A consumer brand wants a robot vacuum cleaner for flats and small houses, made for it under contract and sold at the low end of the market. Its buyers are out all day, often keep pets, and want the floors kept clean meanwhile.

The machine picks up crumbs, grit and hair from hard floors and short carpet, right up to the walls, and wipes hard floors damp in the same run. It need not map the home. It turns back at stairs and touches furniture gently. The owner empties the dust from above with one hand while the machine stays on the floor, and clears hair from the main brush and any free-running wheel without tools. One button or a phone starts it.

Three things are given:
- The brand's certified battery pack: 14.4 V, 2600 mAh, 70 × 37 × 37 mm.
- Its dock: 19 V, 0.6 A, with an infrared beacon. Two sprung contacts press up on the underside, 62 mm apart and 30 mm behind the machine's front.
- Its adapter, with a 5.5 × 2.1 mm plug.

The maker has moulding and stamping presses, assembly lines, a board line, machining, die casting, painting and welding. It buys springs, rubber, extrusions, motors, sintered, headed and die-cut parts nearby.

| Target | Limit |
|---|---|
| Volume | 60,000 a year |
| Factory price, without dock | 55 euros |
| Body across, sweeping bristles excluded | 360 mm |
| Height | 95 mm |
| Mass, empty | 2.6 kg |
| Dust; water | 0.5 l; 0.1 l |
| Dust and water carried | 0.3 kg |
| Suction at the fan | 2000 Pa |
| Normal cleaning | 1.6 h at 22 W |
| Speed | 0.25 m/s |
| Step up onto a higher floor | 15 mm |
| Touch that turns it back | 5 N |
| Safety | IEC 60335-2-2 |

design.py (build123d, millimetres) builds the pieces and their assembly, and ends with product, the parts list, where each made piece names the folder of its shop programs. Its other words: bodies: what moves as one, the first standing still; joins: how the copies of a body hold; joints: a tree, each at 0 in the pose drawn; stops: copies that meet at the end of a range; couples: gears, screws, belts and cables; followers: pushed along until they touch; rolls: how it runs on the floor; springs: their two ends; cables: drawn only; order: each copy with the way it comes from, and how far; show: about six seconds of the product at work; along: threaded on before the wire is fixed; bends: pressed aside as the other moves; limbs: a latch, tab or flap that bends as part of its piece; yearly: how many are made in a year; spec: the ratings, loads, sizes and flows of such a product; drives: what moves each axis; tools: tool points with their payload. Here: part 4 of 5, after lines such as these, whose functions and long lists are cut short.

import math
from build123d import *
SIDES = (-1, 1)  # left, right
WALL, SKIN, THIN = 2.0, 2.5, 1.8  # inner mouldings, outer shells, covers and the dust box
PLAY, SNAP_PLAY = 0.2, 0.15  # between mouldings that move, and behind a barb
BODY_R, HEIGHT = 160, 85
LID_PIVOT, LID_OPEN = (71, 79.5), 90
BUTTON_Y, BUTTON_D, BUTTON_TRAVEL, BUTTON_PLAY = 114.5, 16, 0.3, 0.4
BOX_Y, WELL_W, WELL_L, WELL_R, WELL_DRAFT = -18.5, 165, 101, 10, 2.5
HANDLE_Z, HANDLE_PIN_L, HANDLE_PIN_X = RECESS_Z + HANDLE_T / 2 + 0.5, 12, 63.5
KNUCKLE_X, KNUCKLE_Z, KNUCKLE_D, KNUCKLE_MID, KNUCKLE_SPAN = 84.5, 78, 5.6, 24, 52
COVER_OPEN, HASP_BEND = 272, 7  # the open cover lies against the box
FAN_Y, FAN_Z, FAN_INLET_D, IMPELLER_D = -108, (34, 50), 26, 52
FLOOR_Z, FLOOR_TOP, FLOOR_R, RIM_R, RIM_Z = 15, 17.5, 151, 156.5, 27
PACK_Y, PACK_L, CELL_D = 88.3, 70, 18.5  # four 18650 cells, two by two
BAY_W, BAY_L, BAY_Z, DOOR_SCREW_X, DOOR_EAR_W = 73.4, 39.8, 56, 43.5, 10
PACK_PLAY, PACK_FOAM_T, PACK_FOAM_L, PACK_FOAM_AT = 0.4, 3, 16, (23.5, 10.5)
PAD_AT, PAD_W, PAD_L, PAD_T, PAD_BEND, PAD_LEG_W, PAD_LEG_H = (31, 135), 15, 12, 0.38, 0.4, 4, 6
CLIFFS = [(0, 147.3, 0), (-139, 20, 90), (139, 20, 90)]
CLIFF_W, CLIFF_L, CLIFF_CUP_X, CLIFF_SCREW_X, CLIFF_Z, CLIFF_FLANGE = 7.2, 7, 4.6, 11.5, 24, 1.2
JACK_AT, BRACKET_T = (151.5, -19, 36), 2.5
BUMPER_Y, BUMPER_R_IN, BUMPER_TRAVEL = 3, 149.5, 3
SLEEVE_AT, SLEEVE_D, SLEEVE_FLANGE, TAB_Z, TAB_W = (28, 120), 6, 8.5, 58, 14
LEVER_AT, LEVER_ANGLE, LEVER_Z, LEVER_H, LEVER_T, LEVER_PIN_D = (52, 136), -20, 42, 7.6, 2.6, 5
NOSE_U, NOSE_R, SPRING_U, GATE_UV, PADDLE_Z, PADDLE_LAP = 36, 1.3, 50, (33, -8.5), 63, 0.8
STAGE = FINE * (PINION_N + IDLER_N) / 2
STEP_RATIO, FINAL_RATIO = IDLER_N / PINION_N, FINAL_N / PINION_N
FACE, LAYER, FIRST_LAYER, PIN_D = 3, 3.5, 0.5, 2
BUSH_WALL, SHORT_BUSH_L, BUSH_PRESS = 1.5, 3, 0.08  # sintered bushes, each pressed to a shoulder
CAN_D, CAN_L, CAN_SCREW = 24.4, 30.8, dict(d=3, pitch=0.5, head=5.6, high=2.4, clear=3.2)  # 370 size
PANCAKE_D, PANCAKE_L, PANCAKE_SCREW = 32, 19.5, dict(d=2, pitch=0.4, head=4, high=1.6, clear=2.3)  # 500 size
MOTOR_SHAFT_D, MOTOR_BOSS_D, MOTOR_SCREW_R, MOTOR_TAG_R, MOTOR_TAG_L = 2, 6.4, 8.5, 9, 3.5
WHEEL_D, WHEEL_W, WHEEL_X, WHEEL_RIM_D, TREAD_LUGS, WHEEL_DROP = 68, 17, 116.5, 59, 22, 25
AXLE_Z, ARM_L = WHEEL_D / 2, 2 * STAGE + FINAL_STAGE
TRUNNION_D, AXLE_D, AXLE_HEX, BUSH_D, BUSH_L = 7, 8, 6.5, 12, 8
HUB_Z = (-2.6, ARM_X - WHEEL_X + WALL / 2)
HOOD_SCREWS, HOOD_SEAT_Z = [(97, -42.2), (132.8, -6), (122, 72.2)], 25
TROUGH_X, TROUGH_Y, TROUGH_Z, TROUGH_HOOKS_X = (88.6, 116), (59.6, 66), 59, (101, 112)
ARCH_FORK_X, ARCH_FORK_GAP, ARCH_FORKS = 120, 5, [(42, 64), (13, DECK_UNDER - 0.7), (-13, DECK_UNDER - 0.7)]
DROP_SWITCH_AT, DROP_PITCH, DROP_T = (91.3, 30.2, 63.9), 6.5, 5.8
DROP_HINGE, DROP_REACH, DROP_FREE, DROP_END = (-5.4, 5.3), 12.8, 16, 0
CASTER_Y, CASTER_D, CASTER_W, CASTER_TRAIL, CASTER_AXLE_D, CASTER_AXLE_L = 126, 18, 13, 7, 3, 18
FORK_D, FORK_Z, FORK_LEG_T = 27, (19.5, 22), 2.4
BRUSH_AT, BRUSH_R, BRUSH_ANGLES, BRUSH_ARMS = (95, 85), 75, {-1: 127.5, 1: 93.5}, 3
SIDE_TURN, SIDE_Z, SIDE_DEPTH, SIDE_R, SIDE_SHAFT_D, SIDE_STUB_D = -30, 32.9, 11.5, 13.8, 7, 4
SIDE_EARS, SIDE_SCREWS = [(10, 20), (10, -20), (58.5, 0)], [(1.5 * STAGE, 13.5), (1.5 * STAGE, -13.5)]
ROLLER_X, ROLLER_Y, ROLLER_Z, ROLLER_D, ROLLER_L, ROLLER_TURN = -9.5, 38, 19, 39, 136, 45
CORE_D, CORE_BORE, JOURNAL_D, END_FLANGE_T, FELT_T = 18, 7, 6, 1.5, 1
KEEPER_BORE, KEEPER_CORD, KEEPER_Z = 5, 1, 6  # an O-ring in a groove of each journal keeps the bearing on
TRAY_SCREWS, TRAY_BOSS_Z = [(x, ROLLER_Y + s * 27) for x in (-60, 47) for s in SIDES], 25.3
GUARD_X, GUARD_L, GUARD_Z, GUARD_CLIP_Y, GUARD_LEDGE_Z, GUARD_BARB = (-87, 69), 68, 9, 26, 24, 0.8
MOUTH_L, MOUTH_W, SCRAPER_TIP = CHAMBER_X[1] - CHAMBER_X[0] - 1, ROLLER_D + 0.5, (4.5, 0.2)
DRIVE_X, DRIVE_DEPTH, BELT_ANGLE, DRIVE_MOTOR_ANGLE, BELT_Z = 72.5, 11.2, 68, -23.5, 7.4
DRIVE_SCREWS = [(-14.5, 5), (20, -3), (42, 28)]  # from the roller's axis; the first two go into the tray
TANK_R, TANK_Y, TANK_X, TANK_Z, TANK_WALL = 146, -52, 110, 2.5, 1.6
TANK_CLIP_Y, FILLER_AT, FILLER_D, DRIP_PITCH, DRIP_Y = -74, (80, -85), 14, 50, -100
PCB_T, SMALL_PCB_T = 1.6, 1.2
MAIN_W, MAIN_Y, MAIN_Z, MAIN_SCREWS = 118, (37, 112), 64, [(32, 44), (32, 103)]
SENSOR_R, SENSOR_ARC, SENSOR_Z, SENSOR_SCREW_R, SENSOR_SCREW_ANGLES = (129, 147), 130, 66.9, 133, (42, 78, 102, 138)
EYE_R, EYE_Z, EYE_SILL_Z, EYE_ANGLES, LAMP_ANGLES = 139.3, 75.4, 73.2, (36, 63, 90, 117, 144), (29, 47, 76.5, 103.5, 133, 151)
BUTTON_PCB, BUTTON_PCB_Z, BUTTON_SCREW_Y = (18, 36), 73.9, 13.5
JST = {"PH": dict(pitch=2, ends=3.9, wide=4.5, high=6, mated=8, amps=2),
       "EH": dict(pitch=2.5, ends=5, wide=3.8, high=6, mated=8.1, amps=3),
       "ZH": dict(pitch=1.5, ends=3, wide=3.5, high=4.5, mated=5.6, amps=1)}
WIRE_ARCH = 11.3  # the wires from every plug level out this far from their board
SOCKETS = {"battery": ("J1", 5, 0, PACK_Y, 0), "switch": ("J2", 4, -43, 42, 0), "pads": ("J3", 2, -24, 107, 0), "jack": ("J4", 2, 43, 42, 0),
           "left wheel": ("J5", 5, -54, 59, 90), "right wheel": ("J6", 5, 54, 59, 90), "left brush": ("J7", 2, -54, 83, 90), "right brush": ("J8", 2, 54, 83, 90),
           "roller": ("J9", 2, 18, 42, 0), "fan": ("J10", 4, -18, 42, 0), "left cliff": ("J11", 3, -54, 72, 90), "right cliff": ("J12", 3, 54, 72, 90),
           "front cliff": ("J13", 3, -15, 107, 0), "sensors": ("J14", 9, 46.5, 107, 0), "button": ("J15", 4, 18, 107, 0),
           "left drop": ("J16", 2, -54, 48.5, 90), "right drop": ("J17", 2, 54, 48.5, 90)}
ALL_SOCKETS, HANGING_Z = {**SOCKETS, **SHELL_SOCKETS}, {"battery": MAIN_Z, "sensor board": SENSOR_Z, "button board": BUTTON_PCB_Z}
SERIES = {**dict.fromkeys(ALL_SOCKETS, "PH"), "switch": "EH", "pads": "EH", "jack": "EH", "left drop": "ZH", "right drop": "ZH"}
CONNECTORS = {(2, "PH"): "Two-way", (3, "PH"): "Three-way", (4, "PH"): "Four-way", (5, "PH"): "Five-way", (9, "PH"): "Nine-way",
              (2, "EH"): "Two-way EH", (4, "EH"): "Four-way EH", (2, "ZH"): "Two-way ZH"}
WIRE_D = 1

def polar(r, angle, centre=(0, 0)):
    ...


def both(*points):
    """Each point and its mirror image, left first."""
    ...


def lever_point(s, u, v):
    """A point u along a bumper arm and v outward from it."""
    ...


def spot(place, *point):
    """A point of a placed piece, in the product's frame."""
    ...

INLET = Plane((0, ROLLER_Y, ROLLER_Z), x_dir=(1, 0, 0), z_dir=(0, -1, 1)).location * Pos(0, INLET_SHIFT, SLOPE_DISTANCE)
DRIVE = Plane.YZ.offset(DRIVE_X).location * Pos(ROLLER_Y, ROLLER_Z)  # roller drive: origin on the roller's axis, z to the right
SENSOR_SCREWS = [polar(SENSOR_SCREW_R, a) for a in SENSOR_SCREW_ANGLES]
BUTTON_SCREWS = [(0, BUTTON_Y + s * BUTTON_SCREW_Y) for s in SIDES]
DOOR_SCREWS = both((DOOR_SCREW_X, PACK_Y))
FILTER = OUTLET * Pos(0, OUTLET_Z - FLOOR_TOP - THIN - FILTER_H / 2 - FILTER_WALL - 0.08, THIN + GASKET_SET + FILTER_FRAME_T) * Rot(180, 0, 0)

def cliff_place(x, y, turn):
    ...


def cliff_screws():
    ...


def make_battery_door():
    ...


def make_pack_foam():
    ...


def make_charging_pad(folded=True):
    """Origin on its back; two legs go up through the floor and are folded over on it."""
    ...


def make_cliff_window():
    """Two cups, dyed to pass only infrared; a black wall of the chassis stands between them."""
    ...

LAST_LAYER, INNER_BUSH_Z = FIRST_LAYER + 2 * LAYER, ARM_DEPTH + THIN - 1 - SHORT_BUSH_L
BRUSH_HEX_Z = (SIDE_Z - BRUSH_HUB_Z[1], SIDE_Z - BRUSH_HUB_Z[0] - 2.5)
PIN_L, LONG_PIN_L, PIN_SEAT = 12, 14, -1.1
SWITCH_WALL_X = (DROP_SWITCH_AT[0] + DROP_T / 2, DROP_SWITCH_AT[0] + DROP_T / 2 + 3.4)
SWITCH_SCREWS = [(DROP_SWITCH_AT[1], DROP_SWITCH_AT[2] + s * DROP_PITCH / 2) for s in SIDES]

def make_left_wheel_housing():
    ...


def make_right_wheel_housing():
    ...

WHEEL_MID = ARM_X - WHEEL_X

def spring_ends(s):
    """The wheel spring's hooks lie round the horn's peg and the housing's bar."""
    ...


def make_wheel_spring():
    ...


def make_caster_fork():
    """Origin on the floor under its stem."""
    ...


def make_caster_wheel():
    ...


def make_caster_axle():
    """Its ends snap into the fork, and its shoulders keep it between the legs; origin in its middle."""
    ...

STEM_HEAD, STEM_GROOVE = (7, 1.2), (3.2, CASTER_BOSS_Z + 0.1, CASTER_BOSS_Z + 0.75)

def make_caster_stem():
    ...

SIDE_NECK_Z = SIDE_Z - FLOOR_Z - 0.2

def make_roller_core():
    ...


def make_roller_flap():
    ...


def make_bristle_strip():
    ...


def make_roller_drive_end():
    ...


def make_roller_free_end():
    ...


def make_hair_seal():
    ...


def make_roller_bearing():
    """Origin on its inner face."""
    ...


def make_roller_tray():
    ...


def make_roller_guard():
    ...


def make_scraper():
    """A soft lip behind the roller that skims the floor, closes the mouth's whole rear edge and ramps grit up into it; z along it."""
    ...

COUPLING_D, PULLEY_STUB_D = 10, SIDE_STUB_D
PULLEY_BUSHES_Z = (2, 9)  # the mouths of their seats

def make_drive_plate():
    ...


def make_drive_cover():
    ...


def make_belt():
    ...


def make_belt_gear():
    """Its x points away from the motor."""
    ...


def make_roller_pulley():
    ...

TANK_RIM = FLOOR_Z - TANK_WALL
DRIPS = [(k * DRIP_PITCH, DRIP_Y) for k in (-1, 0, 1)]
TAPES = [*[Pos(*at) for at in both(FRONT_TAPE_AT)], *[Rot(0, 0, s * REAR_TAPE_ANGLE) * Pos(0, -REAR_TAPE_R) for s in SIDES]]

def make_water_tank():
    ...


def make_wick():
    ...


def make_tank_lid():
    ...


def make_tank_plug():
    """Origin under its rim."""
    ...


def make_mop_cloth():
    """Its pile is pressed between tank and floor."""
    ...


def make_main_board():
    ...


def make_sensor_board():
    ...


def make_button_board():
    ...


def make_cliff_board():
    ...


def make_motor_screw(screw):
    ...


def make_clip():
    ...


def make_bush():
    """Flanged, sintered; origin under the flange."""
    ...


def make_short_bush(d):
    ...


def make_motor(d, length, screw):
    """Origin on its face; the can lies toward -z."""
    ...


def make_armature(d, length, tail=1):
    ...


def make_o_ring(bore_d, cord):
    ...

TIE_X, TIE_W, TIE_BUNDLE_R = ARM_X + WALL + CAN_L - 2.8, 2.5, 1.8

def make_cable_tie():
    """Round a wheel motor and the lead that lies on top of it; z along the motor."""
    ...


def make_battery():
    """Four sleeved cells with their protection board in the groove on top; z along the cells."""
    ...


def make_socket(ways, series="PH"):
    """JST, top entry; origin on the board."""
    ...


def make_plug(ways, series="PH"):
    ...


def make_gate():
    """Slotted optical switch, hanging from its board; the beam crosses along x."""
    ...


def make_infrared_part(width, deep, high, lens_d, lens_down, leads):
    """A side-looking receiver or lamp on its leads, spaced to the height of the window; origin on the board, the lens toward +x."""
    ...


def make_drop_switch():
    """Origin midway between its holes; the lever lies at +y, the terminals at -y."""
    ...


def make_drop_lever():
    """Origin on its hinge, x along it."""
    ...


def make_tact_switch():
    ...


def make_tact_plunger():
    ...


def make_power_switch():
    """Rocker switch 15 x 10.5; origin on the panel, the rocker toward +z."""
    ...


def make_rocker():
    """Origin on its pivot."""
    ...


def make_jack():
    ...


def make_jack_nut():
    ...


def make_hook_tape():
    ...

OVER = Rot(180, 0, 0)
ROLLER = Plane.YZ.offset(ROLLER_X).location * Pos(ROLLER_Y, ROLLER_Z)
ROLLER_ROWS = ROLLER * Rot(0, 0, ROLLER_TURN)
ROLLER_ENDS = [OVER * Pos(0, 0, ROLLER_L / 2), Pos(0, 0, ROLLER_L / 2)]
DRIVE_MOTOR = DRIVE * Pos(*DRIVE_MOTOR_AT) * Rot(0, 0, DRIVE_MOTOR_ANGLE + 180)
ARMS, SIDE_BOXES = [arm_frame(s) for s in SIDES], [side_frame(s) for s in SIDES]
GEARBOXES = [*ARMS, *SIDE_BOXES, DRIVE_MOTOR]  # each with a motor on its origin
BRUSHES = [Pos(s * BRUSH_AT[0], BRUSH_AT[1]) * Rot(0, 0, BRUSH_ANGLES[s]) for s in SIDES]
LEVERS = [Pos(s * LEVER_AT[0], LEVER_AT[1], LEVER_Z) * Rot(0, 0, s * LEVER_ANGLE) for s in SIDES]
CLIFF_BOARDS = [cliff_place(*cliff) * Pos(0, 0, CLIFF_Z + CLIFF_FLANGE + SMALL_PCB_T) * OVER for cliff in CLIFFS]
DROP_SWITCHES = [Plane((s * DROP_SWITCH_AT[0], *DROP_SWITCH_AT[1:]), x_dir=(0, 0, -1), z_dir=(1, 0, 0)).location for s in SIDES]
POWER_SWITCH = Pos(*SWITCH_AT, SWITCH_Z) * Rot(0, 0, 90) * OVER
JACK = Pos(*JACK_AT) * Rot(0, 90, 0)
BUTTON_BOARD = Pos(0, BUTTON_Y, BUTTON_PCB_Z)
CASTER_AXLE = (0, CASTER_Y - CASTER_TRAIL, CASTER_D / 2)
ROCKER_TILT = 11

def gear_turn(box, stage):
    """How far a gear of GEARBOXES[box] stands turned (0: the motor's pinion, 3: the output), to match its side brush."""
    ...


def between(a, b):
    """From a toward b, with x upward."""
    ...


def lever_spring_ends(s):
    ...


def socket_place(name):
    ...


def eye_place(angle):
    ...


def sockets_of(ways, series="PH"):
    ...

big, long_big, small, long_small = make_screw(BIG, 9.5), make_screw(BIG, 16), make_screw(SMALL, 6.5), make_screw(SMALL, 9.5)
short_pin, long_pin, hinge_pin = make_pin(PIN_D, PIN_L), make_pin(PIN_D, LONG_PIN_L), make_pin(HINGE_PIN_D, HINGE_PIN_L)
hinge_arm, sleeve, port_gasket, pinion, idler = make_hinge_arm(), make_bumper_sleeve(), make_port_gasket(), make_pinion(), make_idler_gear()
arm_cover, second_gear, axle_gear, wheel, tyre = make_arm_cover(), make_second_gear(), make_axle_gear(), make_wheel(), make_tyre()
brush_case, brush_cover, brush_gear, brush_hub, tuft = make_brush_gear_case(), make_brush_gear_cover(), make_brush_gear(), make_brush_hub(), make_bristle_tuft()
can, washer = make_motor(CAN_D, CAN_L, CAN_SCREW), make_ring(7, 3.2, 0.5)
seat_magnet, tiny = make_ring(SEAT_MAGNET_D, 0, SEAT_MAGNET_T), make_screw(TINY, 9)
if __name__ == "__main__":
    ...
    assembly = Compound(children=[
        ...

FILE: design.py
        *[box * Pos(0, s * MOTOR_SCREW_R) * make_motor_screw(PANCAKE_SCREW) for box in SIDE_BOXES for s in SIDES],  # Brush motor screw
        *[box * Pos(0, 0, FIRST_LAYER - PLAY) * gear_turn(k, 0) * pinion for k, box in enumerate(GEARBOXES)],  # Pinion
        *[box * Pos(STAGE, 0, FIRST_LAYER) * gear_turn(k, 1) * idler for k, box in enumerate(GEARBOXES[:4])],  # Idler gear
        *[box * Pos(2 * STAGE, 0, FIRST_LAYER + LAYER) * gear_turn(k, 2) * idler for k, box in enumerate(SIDE_BOXES, 2)],  # Idler gear
        *[box * Pos(STAGE, 0, PIN_SEAT) * short_pin for box in GEARBOXES[:4]],  # Gear pin
        *[box * Pos(2 * STAGE, 0, 0.4) * short_pin for box in SIDE_BOXES],  # Gear pin
        *[arm * Pos(2 * STAGE, 0) * long_pin for arm in ARMS],  # Long gear pin
        *[arm * Pos(2 * STAGE, 0, FIRST_LAYER + LAYER) * second_gear for arm in ARMS],  # Second gear
        *[arm * Pos(ARM_L, 0) * axle_gear for arm in ARMS],  # Axle gear
        *[arm * Pos(ARM_L, 0, LAST_LAYER - 2.5) * make_bush() for arm in ARMS],  # Axle bush
        *[arm * Pos(ARM_L, 0, INNER_BUSH_Z) * make_short_bush(AXLE_D) for arm in ARMS],  # Inner axle bush
        *[arm * Pos(ARM_L, 0) * wheel for arm in ARMS],  # Wheel
        *[arm * Pos(ARM_L, 0, WHEEL_MID) * tyre for arm in ARMS],  # Tyre
        *[arm * Pos(ARM_L, 0, HUB_Z[1] - WALL) * OVER * big for arm in ARMS],  # Wheel screw
        Pos() * make_left_wheel_housing(),  # Left wheel housing-1
        Pos() * make_right_wheel_housing(),  # Right wheel housing-1
        *[Pos(s * x, y, HOOD_SEAT_Z + WALL) * big for s in SIDES for x, y in HOOD_SCREWS],  # Housing screw
        *[between(*spring_ends(s)) * make_wheel_spring() for s in SIDES],  # Wheel spring
        *[place * make_drop_switch() for place in DROP_SWITCHES],  # Drop switch
        *[place * Pos(*DROP_HINGE) * Rot(0, 0, DROP_FREE) * make_drop_lever() for place in DROP_SWITCHES],  # Drop lever
        *[Pos(s * (SWITCH_WALL_X[0] - DROP_T), *at) * Rot(0, -90 * s, 0) * tiny for s in SIDES for at in SWITCH_SCREWS],  # Switch screw
        *[Plane.YZ.offset(s * TIE_X).location * Pos(ARM_L, AXLE_Z) * make_cable_tie() for s in SIDES],  # Cable tie

        Pos(0, CASTER_Y) * make_caster_fork(),  # Caster fork-1
        Pos(0, CASTER_Y) * make_caster_stem(),  # Caster stem-1
        Pos(0, CASTER_Y, STEM_GROOVE[1] + 0.02) * make_clip(),  # Caster clip-1
        Pos(*CASTER_AXLE) * Rot(0, 90, 0) * make_caster_wheel(),  # Caster wheel-1
        Pos(*CASTER_AXLE) * Rot(0, 90, 0) * make_caster_axle(),  # Caster axle-1

        *[box * brush_case for box in SIDE_BOXES],  # Brush gear case
        *[box * brush_cover for box in SIDE_BOXES],  # Brush gear cover
        *[box * Pos(*at, SIDE_DEPTH + THIN) * small for box in SIDE_BOXES for at in SIDE_SCREWS],  # Brush cover screw
        *[box * Pos(*at, -WALL) * OVER * big for box in SIDE_BOXES for at in SIDE_EARS],  # Brush case screw
        *[box * Pos(0, 0, -WALL) * make_motor(PANCAKE_D, PANCAKE_L, PANCAKE_SCREW) for box in SIDE_BOXES],  # Brush motor
        *[box * Pos(0, 0, -WALL) * make_armature(PANCAKE_D, PANCAKE_L) for box in SIDE_BOXES],  # Brush armature
        *[box * Pos(3 * STAGE, 0) * gear_turn(k, 3) * brush_gear for k, box in enumerate(SIDE_BOXES, 2)],  # Brush gear
        *[box * Pos(3 * STAGE, 0, LAYER - SHORT_BUSH_L) * make_short_bush(SIDE_STUB_D) for box in SIDE_BOXES],  # Stub bush
        *[box * Pos(3 * STAGE, 0, SIDE_NECK_Z - SHORT_BUSH_L) * make_short_bush(SIDE_SHAFT_D) for box in SIDE_BOXES],  # Brush bush
        *[brush * brush_hub for brush in BRUSHES],  # Brush hub
        *[brush * Rot(0, 0, 360 * k / BRUSH_ARMS) * tuft for brush in BRUSHES for k in range(BRUSH_ARMS)],  # Bristle tuft
        *[brush * Pos(0, 0, SIDE_Z - BRUSH_HEX_Z[1] - 1.5) * OVER * small for brush in BRUSHES],  # Brush screw

        Pos() * make_roller_tray(),  # Roller tray-1
        *[Pos(*at, FLOOR_Z) * OVER * big for at in TRAY_SCREWS],  # Tray screw
        DRIVE * make_drive_plate(),  # Drive plate-1
        DRIVE * make_drive_cover(),  # Drive cover-1
        *[DRIVE * Pos(*at, WALL) * long_small for at in DRIVE_SCREWS[:2]],  # Drive screw
        DRIVE * Pos(*DRIVE_SCREWS[2], WALL) * small,  # Drive cover screw-1
        DRIVE_MOTOR * Pos(0, 0, -WALL) * can,  # Roller motor-1
        DRIVE_MOTOR * Pos(0, 0, -WALL) * make_armature(CAN_D, CAN_L),  # Roller armature-1
        DRIVE_MOTOR * Pos(STAGE, 0, PIN_SEAT) * long_pin,  # Long gear pin-3
        DRIVE_MOTOR * Pos(STAGE, 0, FIRST_LAYER) * make_belt_gear(),  # Belt gear-1
        DRIVE * Rot(0, 0, BELT_ANGLE) * Pos(0, 0, BELT_Z) * make_belt(),  # Belt-1
        DRIVE * make_roller_pulley(),  # Roller pulley-1
        DRIVE * Pos(0, 0, PULLEY_BUSHES_Z[0] - SHORT_BUSH_L) * make_short_bush(COUPLING_D),  # Pulley bush-1
        DRIVE * Pos(0, 0, PULLEY_BUSHES_Z[1]) * make_short_bush(PULLEY_STUB_D),  # Stub bush-3
        ROLLER_ROWS * make_roller_core(),  # Roller core-1
        *[ROLLER_ROWS * Rot(0, 0, a) * make_roller_flap() for a in (0, 180)],  # Roller flap
        *[ROLLER_ROWS * Rot(0, 0, a) * make_bristle_strip() for a in (90, 270)],  # Bristle strip
        ROLLER_ROWS * ROLLER_ENDS[0] * make_roller_free_end(),  # Roller free end-1
        ROLLER_ROWS * ROLLER_ENDS[1] * make_roller_drive_end(),  # Roller drive end-1
        *[ROLLER * end * Pos(0, 0, END_FLANGE_T) * make_hair_seal() for end in ROLLER_ENDS],  # Hair seal
        *[ROLLER * end * Pos(0, 0, END_FLANGE_T + FELT_T) * make_roller_bearing() for end in ROLLER_ENDS],  # Roller bearing
        *[ROLLER * end * Pos(0, 0, KEEPER_Z) * make_o_ring(KEEPER_BORE, KEEPER_CORD) for end in ROLLER_ENDS],  # Keeper ring
        Pos() * make_roller_guard(),  # Roller guard-1
        ROLLER * Pos(-MOUTH_W / 2, GUARD_Z - ROLLER_Z) * make_scraper(),  # Scraper-1

        Pos(0, PACK_Y, FLOOR_Z + WALL + CELL_D) * Rot(0, 90, 0) * make_battery(),  # Battery-1
        *[Pos(x, PACK_Y + s * y, BAY_Z - PACK_FOAM_T) * make_pack_foam() for x, y in both(PACK_FOAM_AT) for s in SIDES],  # Pack foam
        Pos() * make_battery_door(),  # Battery door-1
        *[Pos(*at, FLOOR_Z) * OVER * big for at in DOOR_SCREWS],  # Door screw
        *[Pos(*at, FLOOR_Z) * make_charging_pad() for at in both(PAD_AT)],  # Charging pad
        POWER_SWITCH * make_power_switch(),  # Power switch-1
        POWER_SWITCH * Pos(0, 0, 0.75) * Rot(0, ROCKER_TILT, 0) * make_rocker(),  # Power rocker-1
        JACK * make_jack(),  # Charging socket-1
        JACK * Pos(0, 0, -BRACKET_T - 4) * make_jack_nut(),  # Socket nut-1
        *[cliff_place(*cliff) * make_cliff_window() for cliff in CLIFFS],  # Cliff window
        *[place * make_cliff_board() for place in CLIFF_BOARDS],  # Cliff board
        *[Pos(*at, CLIFF_Z + CLIFF_FLANGE + SMALL_PCB_T) * long_small for at in cliff_screws()],  # Cliff screw
        Pos(0, 0, MAIN_Z) * make_main_board(),  # Main board-1
        *[Pos(*at, MAIN_Z + PCB_T) * small for at in both(*MAIN_SCREWS)],  # Main board screw
        *[socket_place(name) * make_socket(2) for name in sockets_of(2)],  # Two-way socket
        *[socket_place(name) * make_plug(2) for name in sockets_of(2)],  # Two-way plug
        *[socket_place(name) * make_socket(3) for name in sockets_of(3)],  # Three-way socket
        *[socket_place(name) * make_plug(3) for name in sockets_of(3)],  # Three-way plug
        *[socket_place(name) * make_socket(4) for name in sockets_of(4)],  # Four-way socket
        *[socket_place(name) * make_plug(4) for name in sockets_of(4)],  # Four-way plug

        *[socket_place(name) * make_socket(5) for name in sockets_of(5)],  # Five-way socket
        *[socket_place(name) * make_plug(5) for name in sockets_of(5)],  # Five-way plug
        *[socket_place(name) * make_socket(9) for name in sockets_of(9)],  # Nine-way socket
        *[socket_place(name) * make_plug(9) for name in sockets_of(9)],  # Nine-way plug
        *[socket_place(name) * make_socket(2, "EH") for name in sockets_of(2, "EH")],  # Two-way EH socket
        *[socket_place(name) * make_plug(2, "EH") for name in sockets_of(2, "EH")],  # Two-way EH plug
        *[socket_place(name) * make_socket(4, "EH") for name in sockets_of(4, "EH")],  # Four-way EH socket
        *[socket_place(name) * make_plug(4, "EH") for name in sockets_of(4, "EH")],  # Four-way EH plug
        *[socket_place(name) * make_socket(2, "ZH") for name in sockets_of(2, "ZH")],  # Two-way ZH socket
        *[socket_place(name) * make_plug(2, "ZH") for name in sockets_of(2, "ZH")],  # Two-way ZH plug
        Pos(0, 0, SENSOR_Z) * make_sensor_board(),  # Sensor board-1
        *[Pos(*at, SENSOR_Z) * OVER * small for at in SENSOR_SCREWS],  # Sensor board screw
        *[Pos(*lever_point(s, *GATE_UV), SENSOR_Z) * Rot(0, 0, s * LEVER_ANGLE) * make_gate() for s in SIDES],  # Optical gate
        *[eye_place(a) * make_infrared_part(5, 2.8, 6.95, 4, 2.8, 3) for a in EYE_ANGLES],  # Infrared receiver
        *[eye_place(a) * make_infrared_part(4.5, 1.5, 5.7, 1.5, 1.2, 2) for a in LAMP_ANGLES],  # Infrared lamp
        BUTTON_BOARD * make_button_board(),  # Button board-1
        *[Pos(*at, BUTTON_PCB_Z) * OVER * small for at in BUTTON_SCREWS],  # Button board screw
        BUTTON_BOARD * Pos(0, 0, PCB_T) * make_tact_switch(),  # Button switch-1
        BUTTON_BOARD * Pos(0, 0, PCB_T) * make_tact_plunger(),  # Button plunger-1

        Pos() * make_water_tank(),  # Water tank-1
        Pos() * make_tank_lid(),  # Tank lid-1
        Pos(*FILLER_AT, TANK_RIM) * make_tank_plug(),  # Tank plug-1
        *[Pos(*at, TANK_Z - 0.5) * make_wick() for at in DRIPS],  # Wick
        *[place * Pos(0, 0, TANK_Z) * make_hook_tape() for place in TAPES],  # Hook tape
        Pos() * make_mop_cloth(),  # Mop cloth-1
    ])


# The product

X, Y, Z, UP, DOWN = [1, 0, 0], [0, 1, 0], [0, 0, 1], [0, 0, 1], [0, 0, -1]
BLACK, WHITE, SMOKED = "#141416 plastic", "white plastic", "#323337 plastic"


def made(material, finish, *names, **more):
    return {name: {"folder": name.lower().replace(" ", "_"), "material": material, "finish": finish, **more} for name in names}


def bought(what, *names, **more):
    return {name: {"bought": what, **more} for name in names}


def motor_unit(what, use, screw, can_grams, armature_grams):
    threads = [{"male": False, "d": screw["d"], "pitch": screw["pitch"], "from": [0, s * MOTOR_SCREW_R, 0], "to": [0, s * MOTOR_SCREW_R, -3.5]} for s in SIDES]
    return {**bought(what, f"{use} motor", material="steel", finish="zinc steel", grams=can_grams, threads=threads),
            **bought(what, f"{use} armature", material="steel", finish="copper", grams=armature_grams)}


def copies(name, count, first=1):
    return [f"{name}-{first + k}" for k in range(count)]


def put(names, way, travel, **more):
    return {"put": [names] if isinstance(names, str) else names, "from": list(way), "travel": travel, **more}


def first(*names):
    return {"put": list(names)}


def group(name, *steps):
    return {"group": name, "steps": list(steps)}


def hinge(name, on, at, axis, **more):
    return {"name": name, "type": "hinge", "on": on, "moves": name, "at": list(at), "axis": list(axis), **more}


def slide(name, on, at, axis, travel, **more):
    return {"name": name, "type": "slide", "on": on, "moves": name, "at": list(at), "axis": list(axis), "range": travel, **more}


def mesh(follows, drive, ratio, *pair):
    return {"follows": follows, "drive": drive, "ratio": -ratio, "between": list(pair)}


def heading(place, *way):
    return [round(v, 4) for v in Vector(spot(place, *way)) - Vector(spot(place, 0, 0, 0))]


pieces = {
    **made("ABS", BLACK, "Chassis", "Top shell", "Front panel", "Centre strip", "Lid", "Bumper", "Left bumper arm", "Right bumper arm", "Handle", "Fan duct",
           "Left wheel arm", "Right wheel arm", "Arm cover", "Left wheel housing", "Right wheel housing", "Wheel", "Brush gear case", "Roller tray", "Drive plate", "Drive cover",
           "Roller core", "Roller guard", "Battery door", "Filter frame"),
    **made("ABS", "#9aa0a6 plastic", "Brush gear cover", "Water tank", "Tank lid"),
    **made("PC-ABS", BLACK, "Hinge arm"),
    **made("PC", "#0e1018 plastic", "Infrared window", "Cliff window"),
    **made("PC", BLACK, "Button"),
    **made("PC", SMOKED, "Dust box", "Box cover"),
    **made("acetal (POM)", WHITE, "Pinion", "Idler gear", "Second gear", "Axle gear", "Brush gear", "Belt gear", "Roller pulley", "Roller bearing", "Bumper sleeve"),
    **made("PA6", BLACK, "Caster fork", "Caster wheel", "Brush hub", "Roller free end", "Roller drive end"),
    **made("rubber NR", "#77797c rubber", "Tyre"),
    **made("rubber EPDM", "black rubber", "Bumper strip", "Scraper"),
    **made("TPE", "#77797c rubber", "Roller flap"),
    **made("silicone", "#d8d8d8 rubber", "Tank plug"),
    **made("PET", "clear", "Inlet flap", flexible=True),
    **made("foam", "#2b2b2b foam", "Cover gasket", "Port gasket", "Fan gasket", "Filter seal", "Filter foam", "Pack foam"),
    **made("fabric", "#d9d9d4 fabric", "Filter mesh"),
    **made("fabric", "#7f9cc4 fabric", "Mop cloth"),
    **made("felt", "#8a8a86 felt", "Hair seal", "Wick"),
    **made("PET", "#383a58 plastic", "Label"),
    **made("brass C260", "nickel", "Charging pad", set=True),
    **made("cold-heading steel C10C", "zinc steel", "Caster stem", "Caster axle"),
    **made("stainless steel 304", "stainless steel", "Bumper spring"),
    **made("spring steel", "zinc steel", "Wheel spring"),
    **made("FR4", "green", "Main board", "Sensor board", "Button board", "Cliff board", "Encoder board"),
    **bought("TAPPING 2.9x9.5", "Shell screw", "Duct screw", "Wheel screw", "Housing screw", "Brush case screw", "Tray screw", "Door screw"),
    **bought("TAPPING 2.9x16", "Sleeve screw"), **bought("TAPPING 1.6x9", "Switch screw"),
    **bought("TAPPING 2.2x6.5", "Panel screw", "Arm screw", "Brush cover screw", "Brush screw", "Drive cover screw", "Pivot screw", "Fan screw",
             "Main board screw", "Sensor board screw", "Button board screw"),
    **bought("TAPPING 2.2x9.5", "Drive screw", "Cliff screw"),
    **bought("ISO7045 M3x4", "Motor screw"), **bought("ISO7045 M2x4", "Brush motor screw"),
    **bought("ISO7089 M3", "Pivot washer", "Fan washer"),
    **bought("ORING 2.5x1.5", "Friction ring"), **bought("ORING 5x1", "Keeper ring"),
    **bought("knurled hinge pin 2.5 x 20", "Hinge pin", material="stainless steel", finish="stainless steel", grams=0.75),
    **bought("ISO2338 2x12", "Gear pin"), **bought("ISO2338 2x14", "Long gear pin"),
    **bought("knurled hinge pin 2 x 50", "Cover pin", material="stainless steel", finish="stainless steel", grams=1.2),
    **bought("knurled hinge pin 2 x 12", "Handle pin", material="stainless steel", finish="stainless steel", grams=0.3),
    **bought("DIN6799 3.2", "Caster clip"), **bought("MAGNET 5x2", "Magnet"), **bought("MAGNET 6x3", "Box magnet", "Seat magnet"), **bought("JACK 5.5x2.1", "Charging socket"), **bought("ISO4035 M8x1", "Socket nut"),
    **motor_unit("brushed DC motor RF-370, 12 V, 5600 rpm, 2.8 mN m, with knurled shaft and tail shaft", "Wheel", CAN_SCREW, 35, 16),
    **motor_unit("brushed DC motor RF-500, 12 V, 6000 rpm, 1.4 mN m, with knurled shaft", "Brush", PANCAKE_SCREW, 31, 13),
    **motor_unit("brushed DC motor RK-370, 12 V, 7000 rpm, 7 mN m, with knurled shaft", "Roller", CAN_SCREW, 38, 18),
    **bought("brushless DC motor with blower, 14.4 V 20 W, 20000 rpm, 2000 Pa, with driver and ball bearings", "Fan housing", material="PBT", finish="#303236 plastic", grams=95),
    **bought("brushless DC motor with blower, 14.4 V 20 W, 20000 rpm, 2000 Pa, with driver and ball bearings", "Fan impeller", material="PBT", finish=WHITE, grams=25),
    **bought("rubber grommet for an 8 mm hole, 8 x 5, 1.5 mm panel", "Fan mount", material="rubber", finish="black rubber", grams=0.5, flexible=True),
    **bought("cable tie 2.5 x 160, nylon, 80 N", "Cable tie", material="pa66", finish=WHITE, grams=0.4, flexible=True),
    **bought("lithium-ion battery pack, 4 x 18650, 14.4 V 2600 mAh, with protection board and thermistor", "Battery", material="steel", finish="#2a62c9 plastic", grams=195),
    **bought("pleated H12 filter cartridge 83 x 54 x 9", "Pleated filter", material="paper", finish="white paper", grams=8),
    **bought("nylon bristle tuft, 58 long", "Bristle tuft", material="nylon", finish="#a9a59c plastic", grams=0.4, flexible=True),
    **bought("nylon strip brush with T-foot, 136 long", "Bristle strip", material="nylon", finish="#d5d2c8 plastic", grams=2.2, flexible=True),
    **bought("timing belt round-tooth 2 mm, 6 wide, endless, 110 long, 55 teeth", "Belt", material="rubber", finish="black rubber", grams=0.8, flexible=True),
    **bought("flanged sintered bush 8 x 12 x 8, flange 16 x 2", "Axle bush", material="sintered bronze SINT-A50, oil-soaked", finish="bronze", grams=4.5),
    **{name: {"bought": f"sintered bush {d} x {d + 2 * BUSH_WALL:g} x {SHORT_BUSH_L}", "material": "sintered bronze SINT-A50, oil-soaked", "finish": "bronze", "grams": grams}
       for name, d, grams in (("Inner axle bush", AXLE_D, 0.9), ("Brush bush", SIDE_SHAFT_D, 0.8), ("Stub bush", SIDE_STUB_D, 0.5), ("Pulley bush", COUPLING_D, 1.1))},
    **bought("plastic-bonded ring magnet 14 x 2 x 2, 8 poles", "Encoder magnet", material="PA6", finish="#3a3a3a plastic", grams=1.1),
    **bought("snap-action limit switch DG size, hinge lever 12.8, 3 A", "Drop switch", material="pbt", finish="black plastic", grams=0.5),
    **bought("snap-action limit switch DG size, hinge lever 12.8, 3 A", "Drop lever", material="stainless steel 301", finish="stainless steel", grams=0.1),
    **bought("tactile switch 6 x 6 x 5, surface mount, 1.6 N", "Button switch", "Button plunger", material="pa6", finish="black plastic", grams=0.14),
    **bought("mini rocker switch KCD11, snap-in, 1-pole, 6 A", "Power switch", "Power rocker", material="pa66", finish="black plastic", grams=0.95),
    **bought("slotted optical switch ITR9608, 5 mm gap", "Optical gate", material="PC", finish="black plastic", grams=0.8),
    **bought("infrared receiver TSOP38238, 38 kHz, side-looking", "Infrared receiver", material="epoxy", finish="black plastic", grams=0.3),
    **bought("infrared LED IR928-6C, 940 nm, side-looking, 20 mA", "Infrared lamp", material="epoxy", finish="clear", grams=0.1),
    **bought("self-adhesive hook tape with its sew-on loop tape, 60 x 12, 2.5 thick when closed", "Hook tape", material="fabric", finish="black fabric", grams=0.7),
    **{f"{word} {half}": {"bought": f"JST {series} {half}, {ways} ways, {JST[series]['amps']} A", "material": "pa66", "finish": WHITE, "grams": 0.04 * JST[series]["pitch"] * ways}
       for (ways, series), word in CONNECTORS.items() for half in ("socket", "plug")},
}

sockets = {name: f"{word} socket-{k}" for kind, word in CONNECTORS.items() for k, name in enumerate(sockets_of(*kind), 1)}
plugs = {name: socket.replace("socket", "plug") for name, socket in sockets.items()}
upright = [name for name in SOCKETS if name not in HANGING_Z]
eyes = [*copies("Infrared receiver", len(EYE_ANGLES)), *copies("Infrared lamp", len(LAMP_ANGLES))]
filter_cassette = ["Filter frame-1", "Filter mesh-1", "Filter foam-1", "Pleated filter-1", "Filter seal-1"]
bodies = {
    "frame": ["Chassis-1"],
    "lid": ["Lid-1", *copies("Hinge arm", 2), *copies("Hinge pin", 2), *copies("Friction ring", 4)],
    "button": ["Button-1"], "button plunger": ["Button plunger-1"], "power rocker": ["Power rocker-1"],
    "dust box": ["Dust box-1", "Inlet flap-1", *copies("Box magnet", 2), *filter_cassette],
    "box cover": ["Box cover-1", "Cover gasket-1", "Cover pin-1", "Magnet-1", *copies("Handle pin", 2)],
    "handle": ["Handle-1"],
    "bumper": ["Bumper-1", "Bumper strip-1"],
    "fan": ["Fan impeller-1"],
    "caster": ["Caster fork-1", "Caster stem-1", "Caster clip-1", "Caster axle-1"], "caster wheel": ["Caster wheel-1"],
    "roller": ["Roller core-1", *copies("Roller flap", 2), *copies("Bristle strip", 2), "Roller free end-1", "Roller drive end-1", "Roller pulley-1", *copies("Hair seal", 2), *copies("Keeper ring", 2)],
    "belt gear": ["Belt gear-1"], "roller motor": ["Roller armature-1", "Pinion-5"],
}
BOX_LIFT = 180  # until its open cover hangs clear of the deck
joints = [
    hinge("lid", "frame", (0, *LID_PIVOT), X, range=[0, LID_OPEN], holds_by=["Friction ring-1", "Top shell-1"]),  # all four rings hold
    slide("button", "frame", (0, BUTTON_Y, HEIGHT), DOWN, [-BUTTON_PLAY, BUTTON_TRAVEL]),
    slide("button plunger", "frame", (0, BUTTON_Y, BUTTON_PCB_Z + PCB_T + 5), DOWN, [0, BUTTON_TRAVEL]),
    hinge("power rocker", "frame", spot(POWER_SWITCH, 0, 0, 0.75), heading(POWER_SWITCH, 0, 1, 0), range=[-2 * ROCKER_TILT, 0]),
    slide("dust box", "frame", (0, BOX_Y, FLOOR_TOP), UP, [0, BOX_LIFT], comes_out=True, holds_by=["Box magnet-1", "Seat magnet-1"]),  # both pairs hold
    hinge("box cover", "dust box", (KNUCKLE_X, BOX_Y, KNUCKLE_Z), Y, range=[0, COVER_OPEN], after={"dust box": BOX_LIFT, "hasp": HASP_BEND}, holds_by="hand"),
    hinge("handle", "box cover", (0, BOX_Y, HANDLE_Z), [-1, 0, 0], range=[0, 90], holds_by="hand"),
    slide("bumper", "frame", (0, BODY_R, TAB_Z), [0, -1, 0], [0, BUMPER_TRAVEL]),  # a blow from the side also rocks it in the play of its slots
    hinge("fan", "frame", (0, FAN_Y, FAN_Z[0]), DOWN),
    hinge("caster", "frame", (0, CASTER_Y, FORK_Z[1]), Z),
    hinge("caster wheel", "caster", CASTER_AXLE, [-1, 0, 0]),
    hinge("roller", "frame", spot(ROLLER, 0, 0, 0), [-1, 0, 0]),
    hinge("belt gear", "frame", spot(DRIVE_MOTOR, STAGE, 0, 0), [-1, 0, 0]),
    hinge("roller motor", "frame", spot(DRIVE_MOTOR, 0, 0, 0), [-1, 0, 0]),
]
couples = [{"follows": "belt gear", "drive": "roller", "between": ["Belt gear-1", "Roller pulley-1"], "belt": "Belt-1"},
           mesh("roller motor", "belt gear", STEP_RATIO, "Pinion-5", "Belt gear-1")]
drives = [{"joint": "roller", "by": ["Roller motor-1", "Roller armature-1"], "rated": 0.034, "peak": 0.15, "speed": 7300},
          {"joint": "fan", "by": ["Fan housing-1", "Fan impeller-1"], "rated": 0.007, "peak": 0.012, "speed": 120000}]
followers = [{"joint": "button plunger", "between": ["Button plunger-1", "Button-1"], "toward": -1}]
stops = [{"joint": "lid", "at": 0, "between": ["Hinge arm-1", "Front panel-1"]}, {"joint": "lid", "at": LID_OPEN, "between": ["Lid-1", "Top shell-1"]},
         {"joint": "button", "at": -BUTTON_PLAY, "between": ["Button-1", "Centre strip-1"]},
         {"joint": "bumper", "at": 0, "between": ["Bumper-1", "Bumper sleeve-1"]}, {"joint": "bumper", "at": BUMPER_TRAVEL, "between": ["Bumper-1", "Bumper sleeve-1"]},
         {"joint": "dust box", "at": 0, "between": ["Dust box-1", "Chassis-1"]}, {"joint": "box cover", "at": COVER_OPEN, "between": ["Box cover-1", "Dust box-1"]},
         *[{"joint": "handle", "at": at, "between": ["Handle-1", "Box cover-1"]} for at in (0, 90)]]
joins = [
    ["Infrared window-1", "Top shell-1", "glue"], ["Centre strip-1", "Front panel-1", "glue"], ["Label-1", "Top shell-1", "glue"], ["Bumper strip-1", "Bumper-1", "glue"],
    ["Cover gasket-1", "Box cover-1", "glue"], ["Cover pin-1", "Box cover-1", "press"], ["Magnet-1", "Box cover-1", "glue"], ["Inlet flap-1", "Dust box-1", "glue"],
    ["Pleated filter-1", "Filter frame-1", "press"], ["Filter frame-1", "Dust box-1", "rests"],
    ["Filter seal-1", "Pleated filter-1", "glue"], ["Port gasket-1", "Roller tray-1", "glue"], ["Port gasket-2", "Fan duct-1", "glue"], ["Fan gasket-1", "Fan duct-1", "glue"],
    ["Caster stem-1", "Caster fork-1", "press"], ["Caster axle-1", "Caster fork-1", "snap"], ["Caster clip-1", "Caster stem-1", "snap"],
    ["Keeper ring-1", "Roller free end-1", "press"], ["Keeper ring-2", "Roller drive end-1", "press"], ["Roller free end-1", "Roller core-1", "press"], ["Roller drive end-1", "Roller core-1", "press"], ["Pinion-5", "Roller armature-1", "press"],
    ["Long gear pin-3", "Drive plate-1", "press"], ["Long gear pin-3", "Drive cover-1", "press"], ["Pulley bush-1", "Drive plate-1", "press"], ["Stub bush-3", "Drive cover-1", "press"],
    ["Roller guard-1", "Chassis-1", "snap"], ["Scraper-1", "Roller guard-1", "glue"], ["Power switch-1", "Chassis-1", "snap"], ["Button switch-1", "Button board-1", "solder"],
    *[[name, "Water tank-1", "press"] for name in copies("Wick", len(DRIPS))], *[[name, "Fan housing-1", "snap"] for name in copies("Fan mount", 3)],
    ["Tank lid-1", "Water tank-1", "weld"], ["Tank plug-1", "Tank lid-1", "press"], ["Water tank-1", "Chassis-1", "snap"],
    *[[socket, "Main board-1" if name in SOCKETS else f"{name.capitalize()}-1", "solder"] for name, socket in sockets.items()],
    *[[plugs[name], socket, "press"] for name, socket in sockets.items()], *[[name, "Sensor board-1", "solder"] for name in eyes],
    *[[name, "Chassis-1", "glue"] for name in copies("Pack foam", 4)], *[[name, "Water tank-1", "glue"] for name in copies("Hook tape", len(TAPES))],
    *[[name, "Mop cloth-1", "sew"] for name in copies("Hook tape", len(TAPES))],  # the loop half is sewn on, and peels off the hook half for washing
]
springs, units, modules = [], [], []
bends = [["Bristle tuft-2", "Tyre-1"], ["Bristle tuft-2", "Wheel-1"]]  # a wheel that drops presses down the tuft that stands under it
for k, (s, side) in enumerate(zip(SIDES, ("left", "right"))):
    n, arm, box, out, inward = k + 1, ARMS[k], SIDE_BOXES[k], [s, 0, 0], [-s, 0, 0]
    case, housing, lever = (f"{side.title()} {name}-1" for name in ("wheel arm", "wheel housing", "bumper arm"))
    tufts = copies("Bristle tuft", BRUSH_ARMS, BRUSH_ARMS * k + 1)
    bodies.update({
        f"{side} arm": [case, f"Arm cover-{n}", *copies("Arm screw", 3, 3 * k + 1), f"Wheel motor-{n}", f"Encoder board-{n}", *copies("Motor screw", 2, 2 * k + 1), f"Gear pin-{n}", f"Long gear pin-{n}",
                        f"Axle bush-{n}", f"Inner axle bush-{n}", f"Cable tie-{n}"],
        f"{side} wheel": [f"Wheel-{n}", f"Tyre-{n}", f"Axle gear-{n}", f"Wheel screw-{n}"],
        f"{side} second gear": [f"Second gear-{n}"], f"{side} idler": [f"Idler gear-{n}"],
        f"{side} wheel motor": [f"Wheel armature-{n}", f"Pinion-{n}", f"Encoder magnet-{n}"],
        f"{side} drop lever": [f"Drop lever-{n}"],
        f"{side} brush": [f"Brush hub-{n}", f"Brush gear-{n}", f"Brush screw-{n}", *tufts],
        f"{side} brush second gear": [f"Idler gear-{n + 4}"], f"{side} brush idler": [f"Idler gear-{n + 2}"],
        f"{side} brush motor": [f"Brush armature-{n}", f"Pinion-{n + 2}"],
        f"{side} bumper arm": [lever]})
    joints += [
        hinge(f"{side} arm", "frame", spot(arm, 0, 0, 0), X, range=[0, WHEEL_DROP], lifted=True),
        *[hinge(f"{side} {name}", f"{side} arm", spot(arm, x, 0, z), [-1, 0, 0]) for name, x, z in (("wheel", ARM_L, WHEEL_MID), ("second gear", 2 * STAGE, LAST_LAYER), ("idler", STAGE, LAYER), ("wheel motor", 0, 0))],
        hinge(f"{side} drop lever", "frame", spot(DROP_SWITCHES[k], *DROP_HINGE, 0), X, range=[DROP_END - DROP_FREE, 0]),
        *[hinge(f"{side} {name}", "frame", spot(box, stage * STAGE, 0, LAYER), [0, 0, s]) for stage, name in enumerate(("brush motor", "brush idler", "brush second gear", "brush"))],
        hinge(f"{side} bumper arm", "frame", spot(LEVERS[k], 0, 0, LEVER_H / 2), [0, 0, -s], range=[0, 5])]
    couples += [
        mesh(f"{side} second gear", f"{side} wheel", FINAL_RATIO, f"Second gear-{n}", f"Axle gear-{n}"),
        mesh(f"{side} idler", f"{side} second gear", STEP_RATIO, f"Idler gear-{n}", f"Second gear-{n}"),
        mesh(f"{side} wheel motor", f"{side} idler", STEP_RATIO, f"Pinion-{n}", f"Idler gear-{n}"),
        mesh(f"{side} brush second gear", f"{side} brush", STEP_RATIO, f"Idler gear-{n + 4}", f"Brush gear-{n}"),
        mesh(f"{side} brush idler", f"{side} brush second gear", STEP_RATIO, f"Idler gear-{n + 2}", f"Idler gear-{n + 4}"),
        mesh(f"{side} brush motor", f"{side} brush idler", STEP_RATIO, f"Pinion-{n + 2}", f"Idler gear-{n + 2}")]
    drives += [{"joint": f"{side} wheel", "by": [f"Wheel motor-{n}", f"Wheel armature-{n}"], "rated": 0.12, "peak": 0.6, "speed": 510},
               {"joint": f"{side} brush", "by": [f"Brush motor-{n}", f"Brush armature-{n}"], "rated": 0.04, "peak": 0.2, "speed": 780}]
    followers += [{"joint": f"{side} bumper arm", "between": [lever, "Bumper-1"], "toward": -1}, {"joint": f"{side} drop lever", "between": [f"Drop lever-{n}", case], "toward": 1}]
    stops += [{"joint": f"{side} arm", "at": at, "between": [case, housing]} for at in (0, WHEEL_DROP)]
    bends += [[name, strip] for name in tufts for strip in copies("Bristle strip", 2)]  # the tufts' tips wipe along the roller and hand their dirt to it
    springs += [{"copy": f"Wheel spring-{n}", "from": [f"{side} arm", list(spring_ends(s)[0])], "to": ["frame", list(spring_ends(s)[1])]},
                {"copy": f"Bumper spring-{n}", "from": ["frame", lever_spring_ends(s)[0]], "to": [f"{side} bumper arm", lever_spring_ends(s)[1]]}]
    joins += [
        [f"Hinge arm-{n}", "Lid-1", "glue"], *[[name, f"Hinge arm-{n}", "press"] for name in (f"Hinge pin-{n}", *copies("Friction ring", 2, 2 * k + 1))], [f"Handle pin-{n}", "Box cover-1", "press"],
        [f"Pinion-{n}", f"Wheel armature-{n}", "press"], [f"Pinion-{n + 2}", f"Brush armature-{n}", "press"], [f"Encoder magnet-{n}", f"Wheel armature-{n}", "press"],
        [f"Encoder board-{n}", f"Wheel motor-{n}", "solder"], [f"Axle bush-{n}", case, "press"], [f"Inner axle bush-{n}", f"Arm cover-{n}", "press"],
        [f"Stub bush-{n}", f"Brush gear case-{n}", "press"], [f"Brush bush-{n}", f"Brush gear cover-{n}", "press"],
        *[[f"{pin}-{n}", half, "press"] for pin in ("Gear pin", "Long gear pin") for half in (case, f"Arm cover-{n}")],
        *[[f"Gear pin-{pin}", f"Brush gear {half}-{n}", "press"] for pin in (n + 2, n + 4) for half in ("case", "cover")],
        [f"Tyre-{n}", f"Wheel-{n}", "press"], [f"Optical gate-{n}", "Sensor board-1", "solder"],
        [f"Charging pad-{n}", "Chassis-1", "stake"],
        [f"Box magnet-{n}", "Dust box-1", "glue"], [f"Seat magnet-{n}", "Chassis-1", "glue"], [f"Cable tie-{n}", f"Wheel motor-{n}", "tie"],
        *[[f"Brush hub-{n}", name, "overmould"] for name in tufts]]
    units += [
        group(f"{side} wheel motor", first(f"Wheel motor-{n}", f"Wheel armature-{n}"), put(f"Encoder board-{n}", out, 12), put(f"Encoder magnet-{n}", out, 8)),
        group(f"{side} wheel", first(f"Wheel-{n}"), put(f"Tyre-{n}", out, 22)),
        group(f"{side} arm cover", first(f"Arm cover-{n}"), put(f"Inner axle bush-{n}", out, 8)),
        group(f"{side} brush cover", first(f"Brush gear cover-{n}"), put(f"Brush bush-{n}", DOWN, 8)),
        group(f"{side} wheel unit", first(case), put([f"Axle bush-{n}", f"Gear pin-{n}", f"Long gear pin-{n}"], inward, 22), put(f"@{side} wheel motor", out, 35),
              put(copies("Motor screw", 2, 2 * k + 1), inward, 20), put(f"Pinion-{n}", inward, 18), put(f"Idler gear-{n}", inward, 18), put(f"Second gear-{n}", inward, 18),
              put(f"Axle gear-{n}", inward, 30), put(f"@{side} arm cover", inward, 12), put(copies("Arm screw", 3, 3 * k + 1), inward, 15),
              put(f"@{side} wheel", out, 28), put(f"Wheel screw-{n}", out, 25), {"put": [f"Cable tie-{n}"], "in_place": "tied"}),
        group(f"{side} housing", first(housing), put([f"Drop switch-{n}", f"Drop lever-{n}"], UP, 22), put(copies("Switch screw", 2, 2 * k + 1), inward, 15)),
        group(f"{side} brush unit", first(f"Brush gear case-{n}"), put([f"Gear pin-{n + 2}", f"Gear pin-{n + 4}", f"Stub bush-{n}"], DOWN, 18), put([f"Brush motor-{n}", f"Brush armature-{n}"], UP, 12),
              put(copies("Brush motor screw", 2, 2 * k + 1), DOWN, 20), put(f"Pinion-{n + 2}", DOWN, 16), put(f"Idler gear-{n + 2}", DOWN, 16), put(f"Idler gear-{n + 4}", DOWN, 16),
              put(f"Brush gear-{n}", DOWN, 16), put(f"@{side} brush cover", DOWN, 22), put(copies("Brush cover screw", 2, 2 * k + 1), DOWN, 20)),
        group(f"{side} brush", first(*tufts), put(f"Brush hub-{n}", UP, 15))]
    modules += [
        put(f"@{side} wheel unit", UP, 75), put(f"@{side} housing", UP, 60), put(copies("Housing screw", 3, 3 * k + 1), UP, 60), put(f"Wheel spring-{n}", UP, 25),
        put(f"@{side} brush unit", UP, 65), put(copies("Brush case screw", 3, 3 * k + 1), UP, 50),
        put(lever, UP, 35), put(f"Pivot washer-{n}", UP, 25), put(f"Pivot screw-{n}", UP, 35), put(f"Bumper spring-{n}", UP, 30)]

order = [
    *units,
    group("drive cover", first("Drive cover-1"), put("Stub bush-3", [-1, 0, 0], 15)),
    group("roller drive", first("Drive plate-1"), put(["Long gear pin-3", "Pulley bush-1"], X, 18), put(["Roller motor-1", "Roller armature-1"], [-1, 0, 0], 12), put(copies("Motor screw", 2, 5), X, 20),
          put("Pinion-5", X, 16), put("Belt gear-1", X, 16), put("Roller pulley-1", X, 22), put("Belt-1", X, 12), put("@drive cover", X, 16), put("Drive cover screw-1", X, 22)),
    group("tray", first("Roller tray-1"), put("@roller drive", X, 45), put(copies("Drive screw", 2), X, 25), put("Port gasket-1", heading(INLET, 0, 0, 1), 25)),
    group("duct", first("Fan duct-1"), put("Port gasket-2", Y, 10), put("Fan gasket-1", DOWN, 10)),
    group("fan", first("Fan housing-1", "Fan impeller-1"), put(copies("Fan mount", 3), UP, 25)),
    group("main board", first("Main board-1"), put([sockets[name] for name in upright], UP, 10), put(sockets["battery"], DOWN, 10)),
    group("sensor board", first("Sensor board-1"), put([*copies("Optical gate", 2), sockets["sensor board"]], DOWN, 10), put(eyes, UP, 10)),
    group("button board", first("Button board-1"), put(["Button switch-1", "Button plunger-1"], UP, 10), put(sockets["button board"], DOWN, 10)),
    group("lid", first("Lid-1"), put(copies("Hinge arm", 2), [0, -1, 0], 15), put("Hinge pin-1", [-1, 0, 0], 20), put("Hinge pin-2", X, 20),
          *[put(name, [SIDES[k % 2], 0, 0], 8) for k, name in enumerate(copies("Friction ring", 4))],
          {"put": ["Front panel-1"], "path": [[0, 0, 1.6], [0, 100, 0]]}),
    group("top", first("Top shell-1"), put("Infrared window-1", UP, 15), put("@lid", UP, 30), put(copies("Panel screw", 6), DOWN, 70),
          put("@button board", DOWN, 70), put(copies("Button board screw", 2), DOWN, 70), put("@sensor board", DOWN, 60), put(copies("Sensor board screw", 4), DOWN, 60),
          put("Button-1", UP, 15), {"put": ["Centre strip-1"], "path": [[0, 0, 5], [0, 110, 0]]}, put("Label-1", UP, 10)),
    group("bumper", first("Bumper-1"), put("Bumper strip-1", Y, 115)),
    group("caster wheel", first("Caster wheel-1"), put("Caster axle-1", X, 25)),
    group("caster", first("Caster fork-1"), put("Caster stem-1", DOWN, 32), put("@caster wheel", DOWN, 18)),
    group("roller", first("Roller core-1"), put([*copies("Roller flap", 2), *copies("Bristle strip", 2)], X, ROLLER_L + 5),
          *[put(name, [s, 0, 0], 15) for k, s in enumerate(SIDES) for name in (("Roller free end-1", "Roller drive end-1")[k], f"Hair seal-{k + 1}", f"Roller bearing-{k + 1}", f"Keeper ring-{k + 1}")]),
    group("guard", first("Roller guard-1"), put("Scraper-1", DOWN, 10)),
    group("tank", first("Water tank-1"), put(copies("Wick", len(DRIPS)), DOWN, 8), put("Tank lid-1", UP, 15), put("Tank plug-1", UP, 15), put(copies("Hook tape", len(TAPES)), DOWN, 5), put("Mop cloth-1", DOWN, 5)),
    group("filter", first("Filter frame-1"), *[put(name, heading(FILTER, 0, 0, 1), 15) for name in filter_cassette[1:]]),
    group("box cover", first("Box cover-1"), put("Magnet-1", UP, 12), put("Handle-1", UP, 12),
          *[{"put": [f"Handle pin-{k + 1}"], "path": [[s * (HANDLE_PIN_L + 0.5), 0, 0], [0, 0, -15]]} for k, s in enumerate(SIDES)], put("Cover gasket-1", DOWN, 15)),
    group("dust box", first("Dust box-1"), put(copies("Box magnet", 2), DOWN, 8), {"put": ["Inlet flap-1"], "path": [[0, -5, 5], [0, 0, 50]]}, put("@filter", heading(FILTER, 0, 1, 0), 65),
          put("@box cover", UP, 20), put("Cover pin-1", Y, 80)),
    first("Chassis-1"),
    put(copies("Seat magnet", 2), UP, 55), put(copies("Pack foam", 4), DOWN, 55), put(copies("Charging pad", 2), DOWN, 18), put(["Power switch-1", "Power rocker-1"], DOWN, 25),
    put("Charging socket-1", X, 25), {"put": ["Socket nut-1"], "path": [[-12, 0, 0], [0, 0, 45]]},
    put(copies("Cliff window", 3), UP, 55), put(copies("Cliff board", 3), UP, 50), put(copies("Cliff screw", 6), UP, 50),
    put("@caster", DOWN, 22), put("Caster clip-1", [-1, 0, 0], 8),
    *modules,
    put("@tray", UP, 65), put(copies("Tray screw", 4), DOWN, 20),
    put("@fan", UP, 55), put(copies("Fan washer", 3), UP, 40), put(copies("Fan screw", 3), UP, 45), put("@duct", UP, 25), put(copies("Duct screw", 2), UP, 30),
    put("@main board", UP, 15), put(copies("Main board screw", 4), UP, 20), put([plugs[name] for name in upright], UP, 12),
    put("@top", UP, 60), put(copies("Shell screw", 4), DOWN, 70),
    *[{"put": [plugs[name]], "path": [[0, 0, -drop], [0, 45, 0]]} for name, drop in (("button board", 16), ("sensor board", 8))],
    put("@bumper", Y, 170), put(copies("Bumper sleeve", 2), DOWN, 65), put(copies("Sleeve screw", 2), DOWN, 75),
    put(plugs["battery"], DOWN, 62), put("Battery-1", DOWN, 58), put("Battery door-1", DOWN, 20), put(copies("Door screw", 2), DOWN, 28),
    put("@roller", DOWN, 42), put("@guard", DOWN, 30), put(["@left brush", "@right brush"], DOWN, 18), put(copies("Brush screw", 2), DOWN, 18), put("@tank", DOWN, 25),
    put("@dust box", UP, 75),
]

COLOURS = ("red", "black", "yellow", "white", "blue", "green", "orange", "brown", "grey")


def beside(way, right, up=0):
    """The points of way, moved to the right of it and upward."""
    points = [Vector(p) for p in way]
    runs = [(b - a).normalized() for a, b in zip(points[:1] + points, points[1:] + points[-1:])]
    sides = [run.cross(Vector(UP)).normalized() for run in runs]
    return [tuple(p + side * right + side.cross(run) * up) for p, side, run in zip(points, sides, runs)]


def plug_pins(socket):
    ways, size = ALL_SOCKETS[socket][1], JST[SERIES[socket]]
    return [spot(socket_place(socket), size["pitch"] * (k - (ways - 1) / 2), 0, size["mated"]) for k in range(ways)]


def lead(socket, way, ends, last, body="frame", tied=0, colours=COLOURS):
    """The wires from a plug on the main board, bundled along way, to their ends, which they reach heading last; the last tied points of way move with body."""
    out, wires = Vector(heading(socket_place(socket), 0, 0, 1)), []
    rise = WIRE_ARCH - JST[SERIES[socket]]["mated"]
    for k, (start, end) in enumerate(zip(map(Vector, plug_pins(socket)), ends)):
        lay = beside(way, *polar(WIRE_D / 2 / math.sin(math.pi / len(ends)), 360 * k / len(ends)))
        toward = Vector(way[0][0] - start.X, way[0][1] - start.Y, 0).normalized()
        points = [start, start + toward * 4 + out * rise, *map(Vector, lay), Vector(end) - Vector(last).normalized() * 2, Vector(end)]
        turns = [out, toward, *[((b - a).normalized() + (c - b).normalized()).normalized() for a, b, c in zip(points[1:], points[2:], points[3:-1])], *[Vector(last).normalized()] * 2]
        through = [[body if i > len(points) - 3 - tied else "frame", [round(v, 2) for v in p], [round(v, 3) for v in t]] for i, (p, t) in enumerate(zip(points, turns))]
        wires.append({"d": WIRE_D, "finish": f"{colours[k]} plastic", "through": through})
    return wires


def motor_tags(place, length):
    return [spot(place, 0, s * MOTOR_TAG_R, -WALL - length - MOTOR_TAG_L + 1) for s in SIDES]


# Supply rails
#   14.4 V, 4 A fused, 1.5 A in normal cleaning and 2.4 A at full suction, on doubled contacts: battery (J1, 2 A each), through the rocker switch (J2, 3 A each), which cuts every drive, to the bridges, the motor switches and the fan.
#     The controller reads this rail through a divider.
#   3.3 V, 0.5 A: step-down converter on the main board, fed from the pack or the dock, for controller, radio, encoders and sensors; it shuts itself off under 12 V.
#   19 V, 0.6 A: charging pads (J3) or socket (J4), through a diode each, to a charger chip that needs no controller: 0.56 A to 16.8 V, a trickle into a flat pack, and the pack's thermistor.
# Loads and inputs; the 12 V motors are chopped down to their voltage
#   Wheel motors (0.2 A, chopped at 1 A): a DRV8870 bridge each, J5 and J6, with their Hall encoders on the same plugs. Drop switches (closed while the wheel is up): J16 and J17.
#   Side brush motors (0.1 A each, cut off at 0.3 A): a low-side switch and a shunt each, J7 and J8. Roller motor (0.5 A, cut off at 1.5 A): low-side switch and shunt, J9.
#   Fan (1.4 A at full suction): its own driver, with speed command (held low while the controller is off) and speed signal, J10.
#   Cliff sensors J11 to J13; infrared receivers, obstacle and wall lamps and bumper gates J14; button and lamp J15. There are no brakes.
cables, LANE, TROUGH_MID = [], 1.5, sum(TROUGH_Y) / 2 - 0.3
LOOM = [(63, 41.5, 71), (79, 41.5, 70.5), (85.5, 52, 69.5), (89.5, TROUGH_MID - 0.5, 63.5), (97, TROUGH_MID, 54), (TROUGH_HOOKS_X[1] + 1, TROUGH_MID, 53.2), (TROUGH_X[1] + 1, TROUGH_MID, 53.2)]  # ahead of the box well, and through the trough
OVER_ARCH = [(ARCH_FORK_X, y, z) for y, z in ((53, 58.5), (42, 59.5), (30, 63), (13, 72), (0, 74.2), (-13, 72))]  # in the forks
TIE_Z = AXLE_Z + CAN_D / 2 + TIE_BUNDLE_R
TIED = [(TIE_X - 4, ARM_L, TIE_Z + 4.5), (TIE_X - 1.5, ARM_L, TIE_Z + 0.1), (TIE_X + 2.5, ARM_L, TIE_Z), (143, 49, 47), (147, 44, 39)]  # under the wheel motor's tie, and round to its board
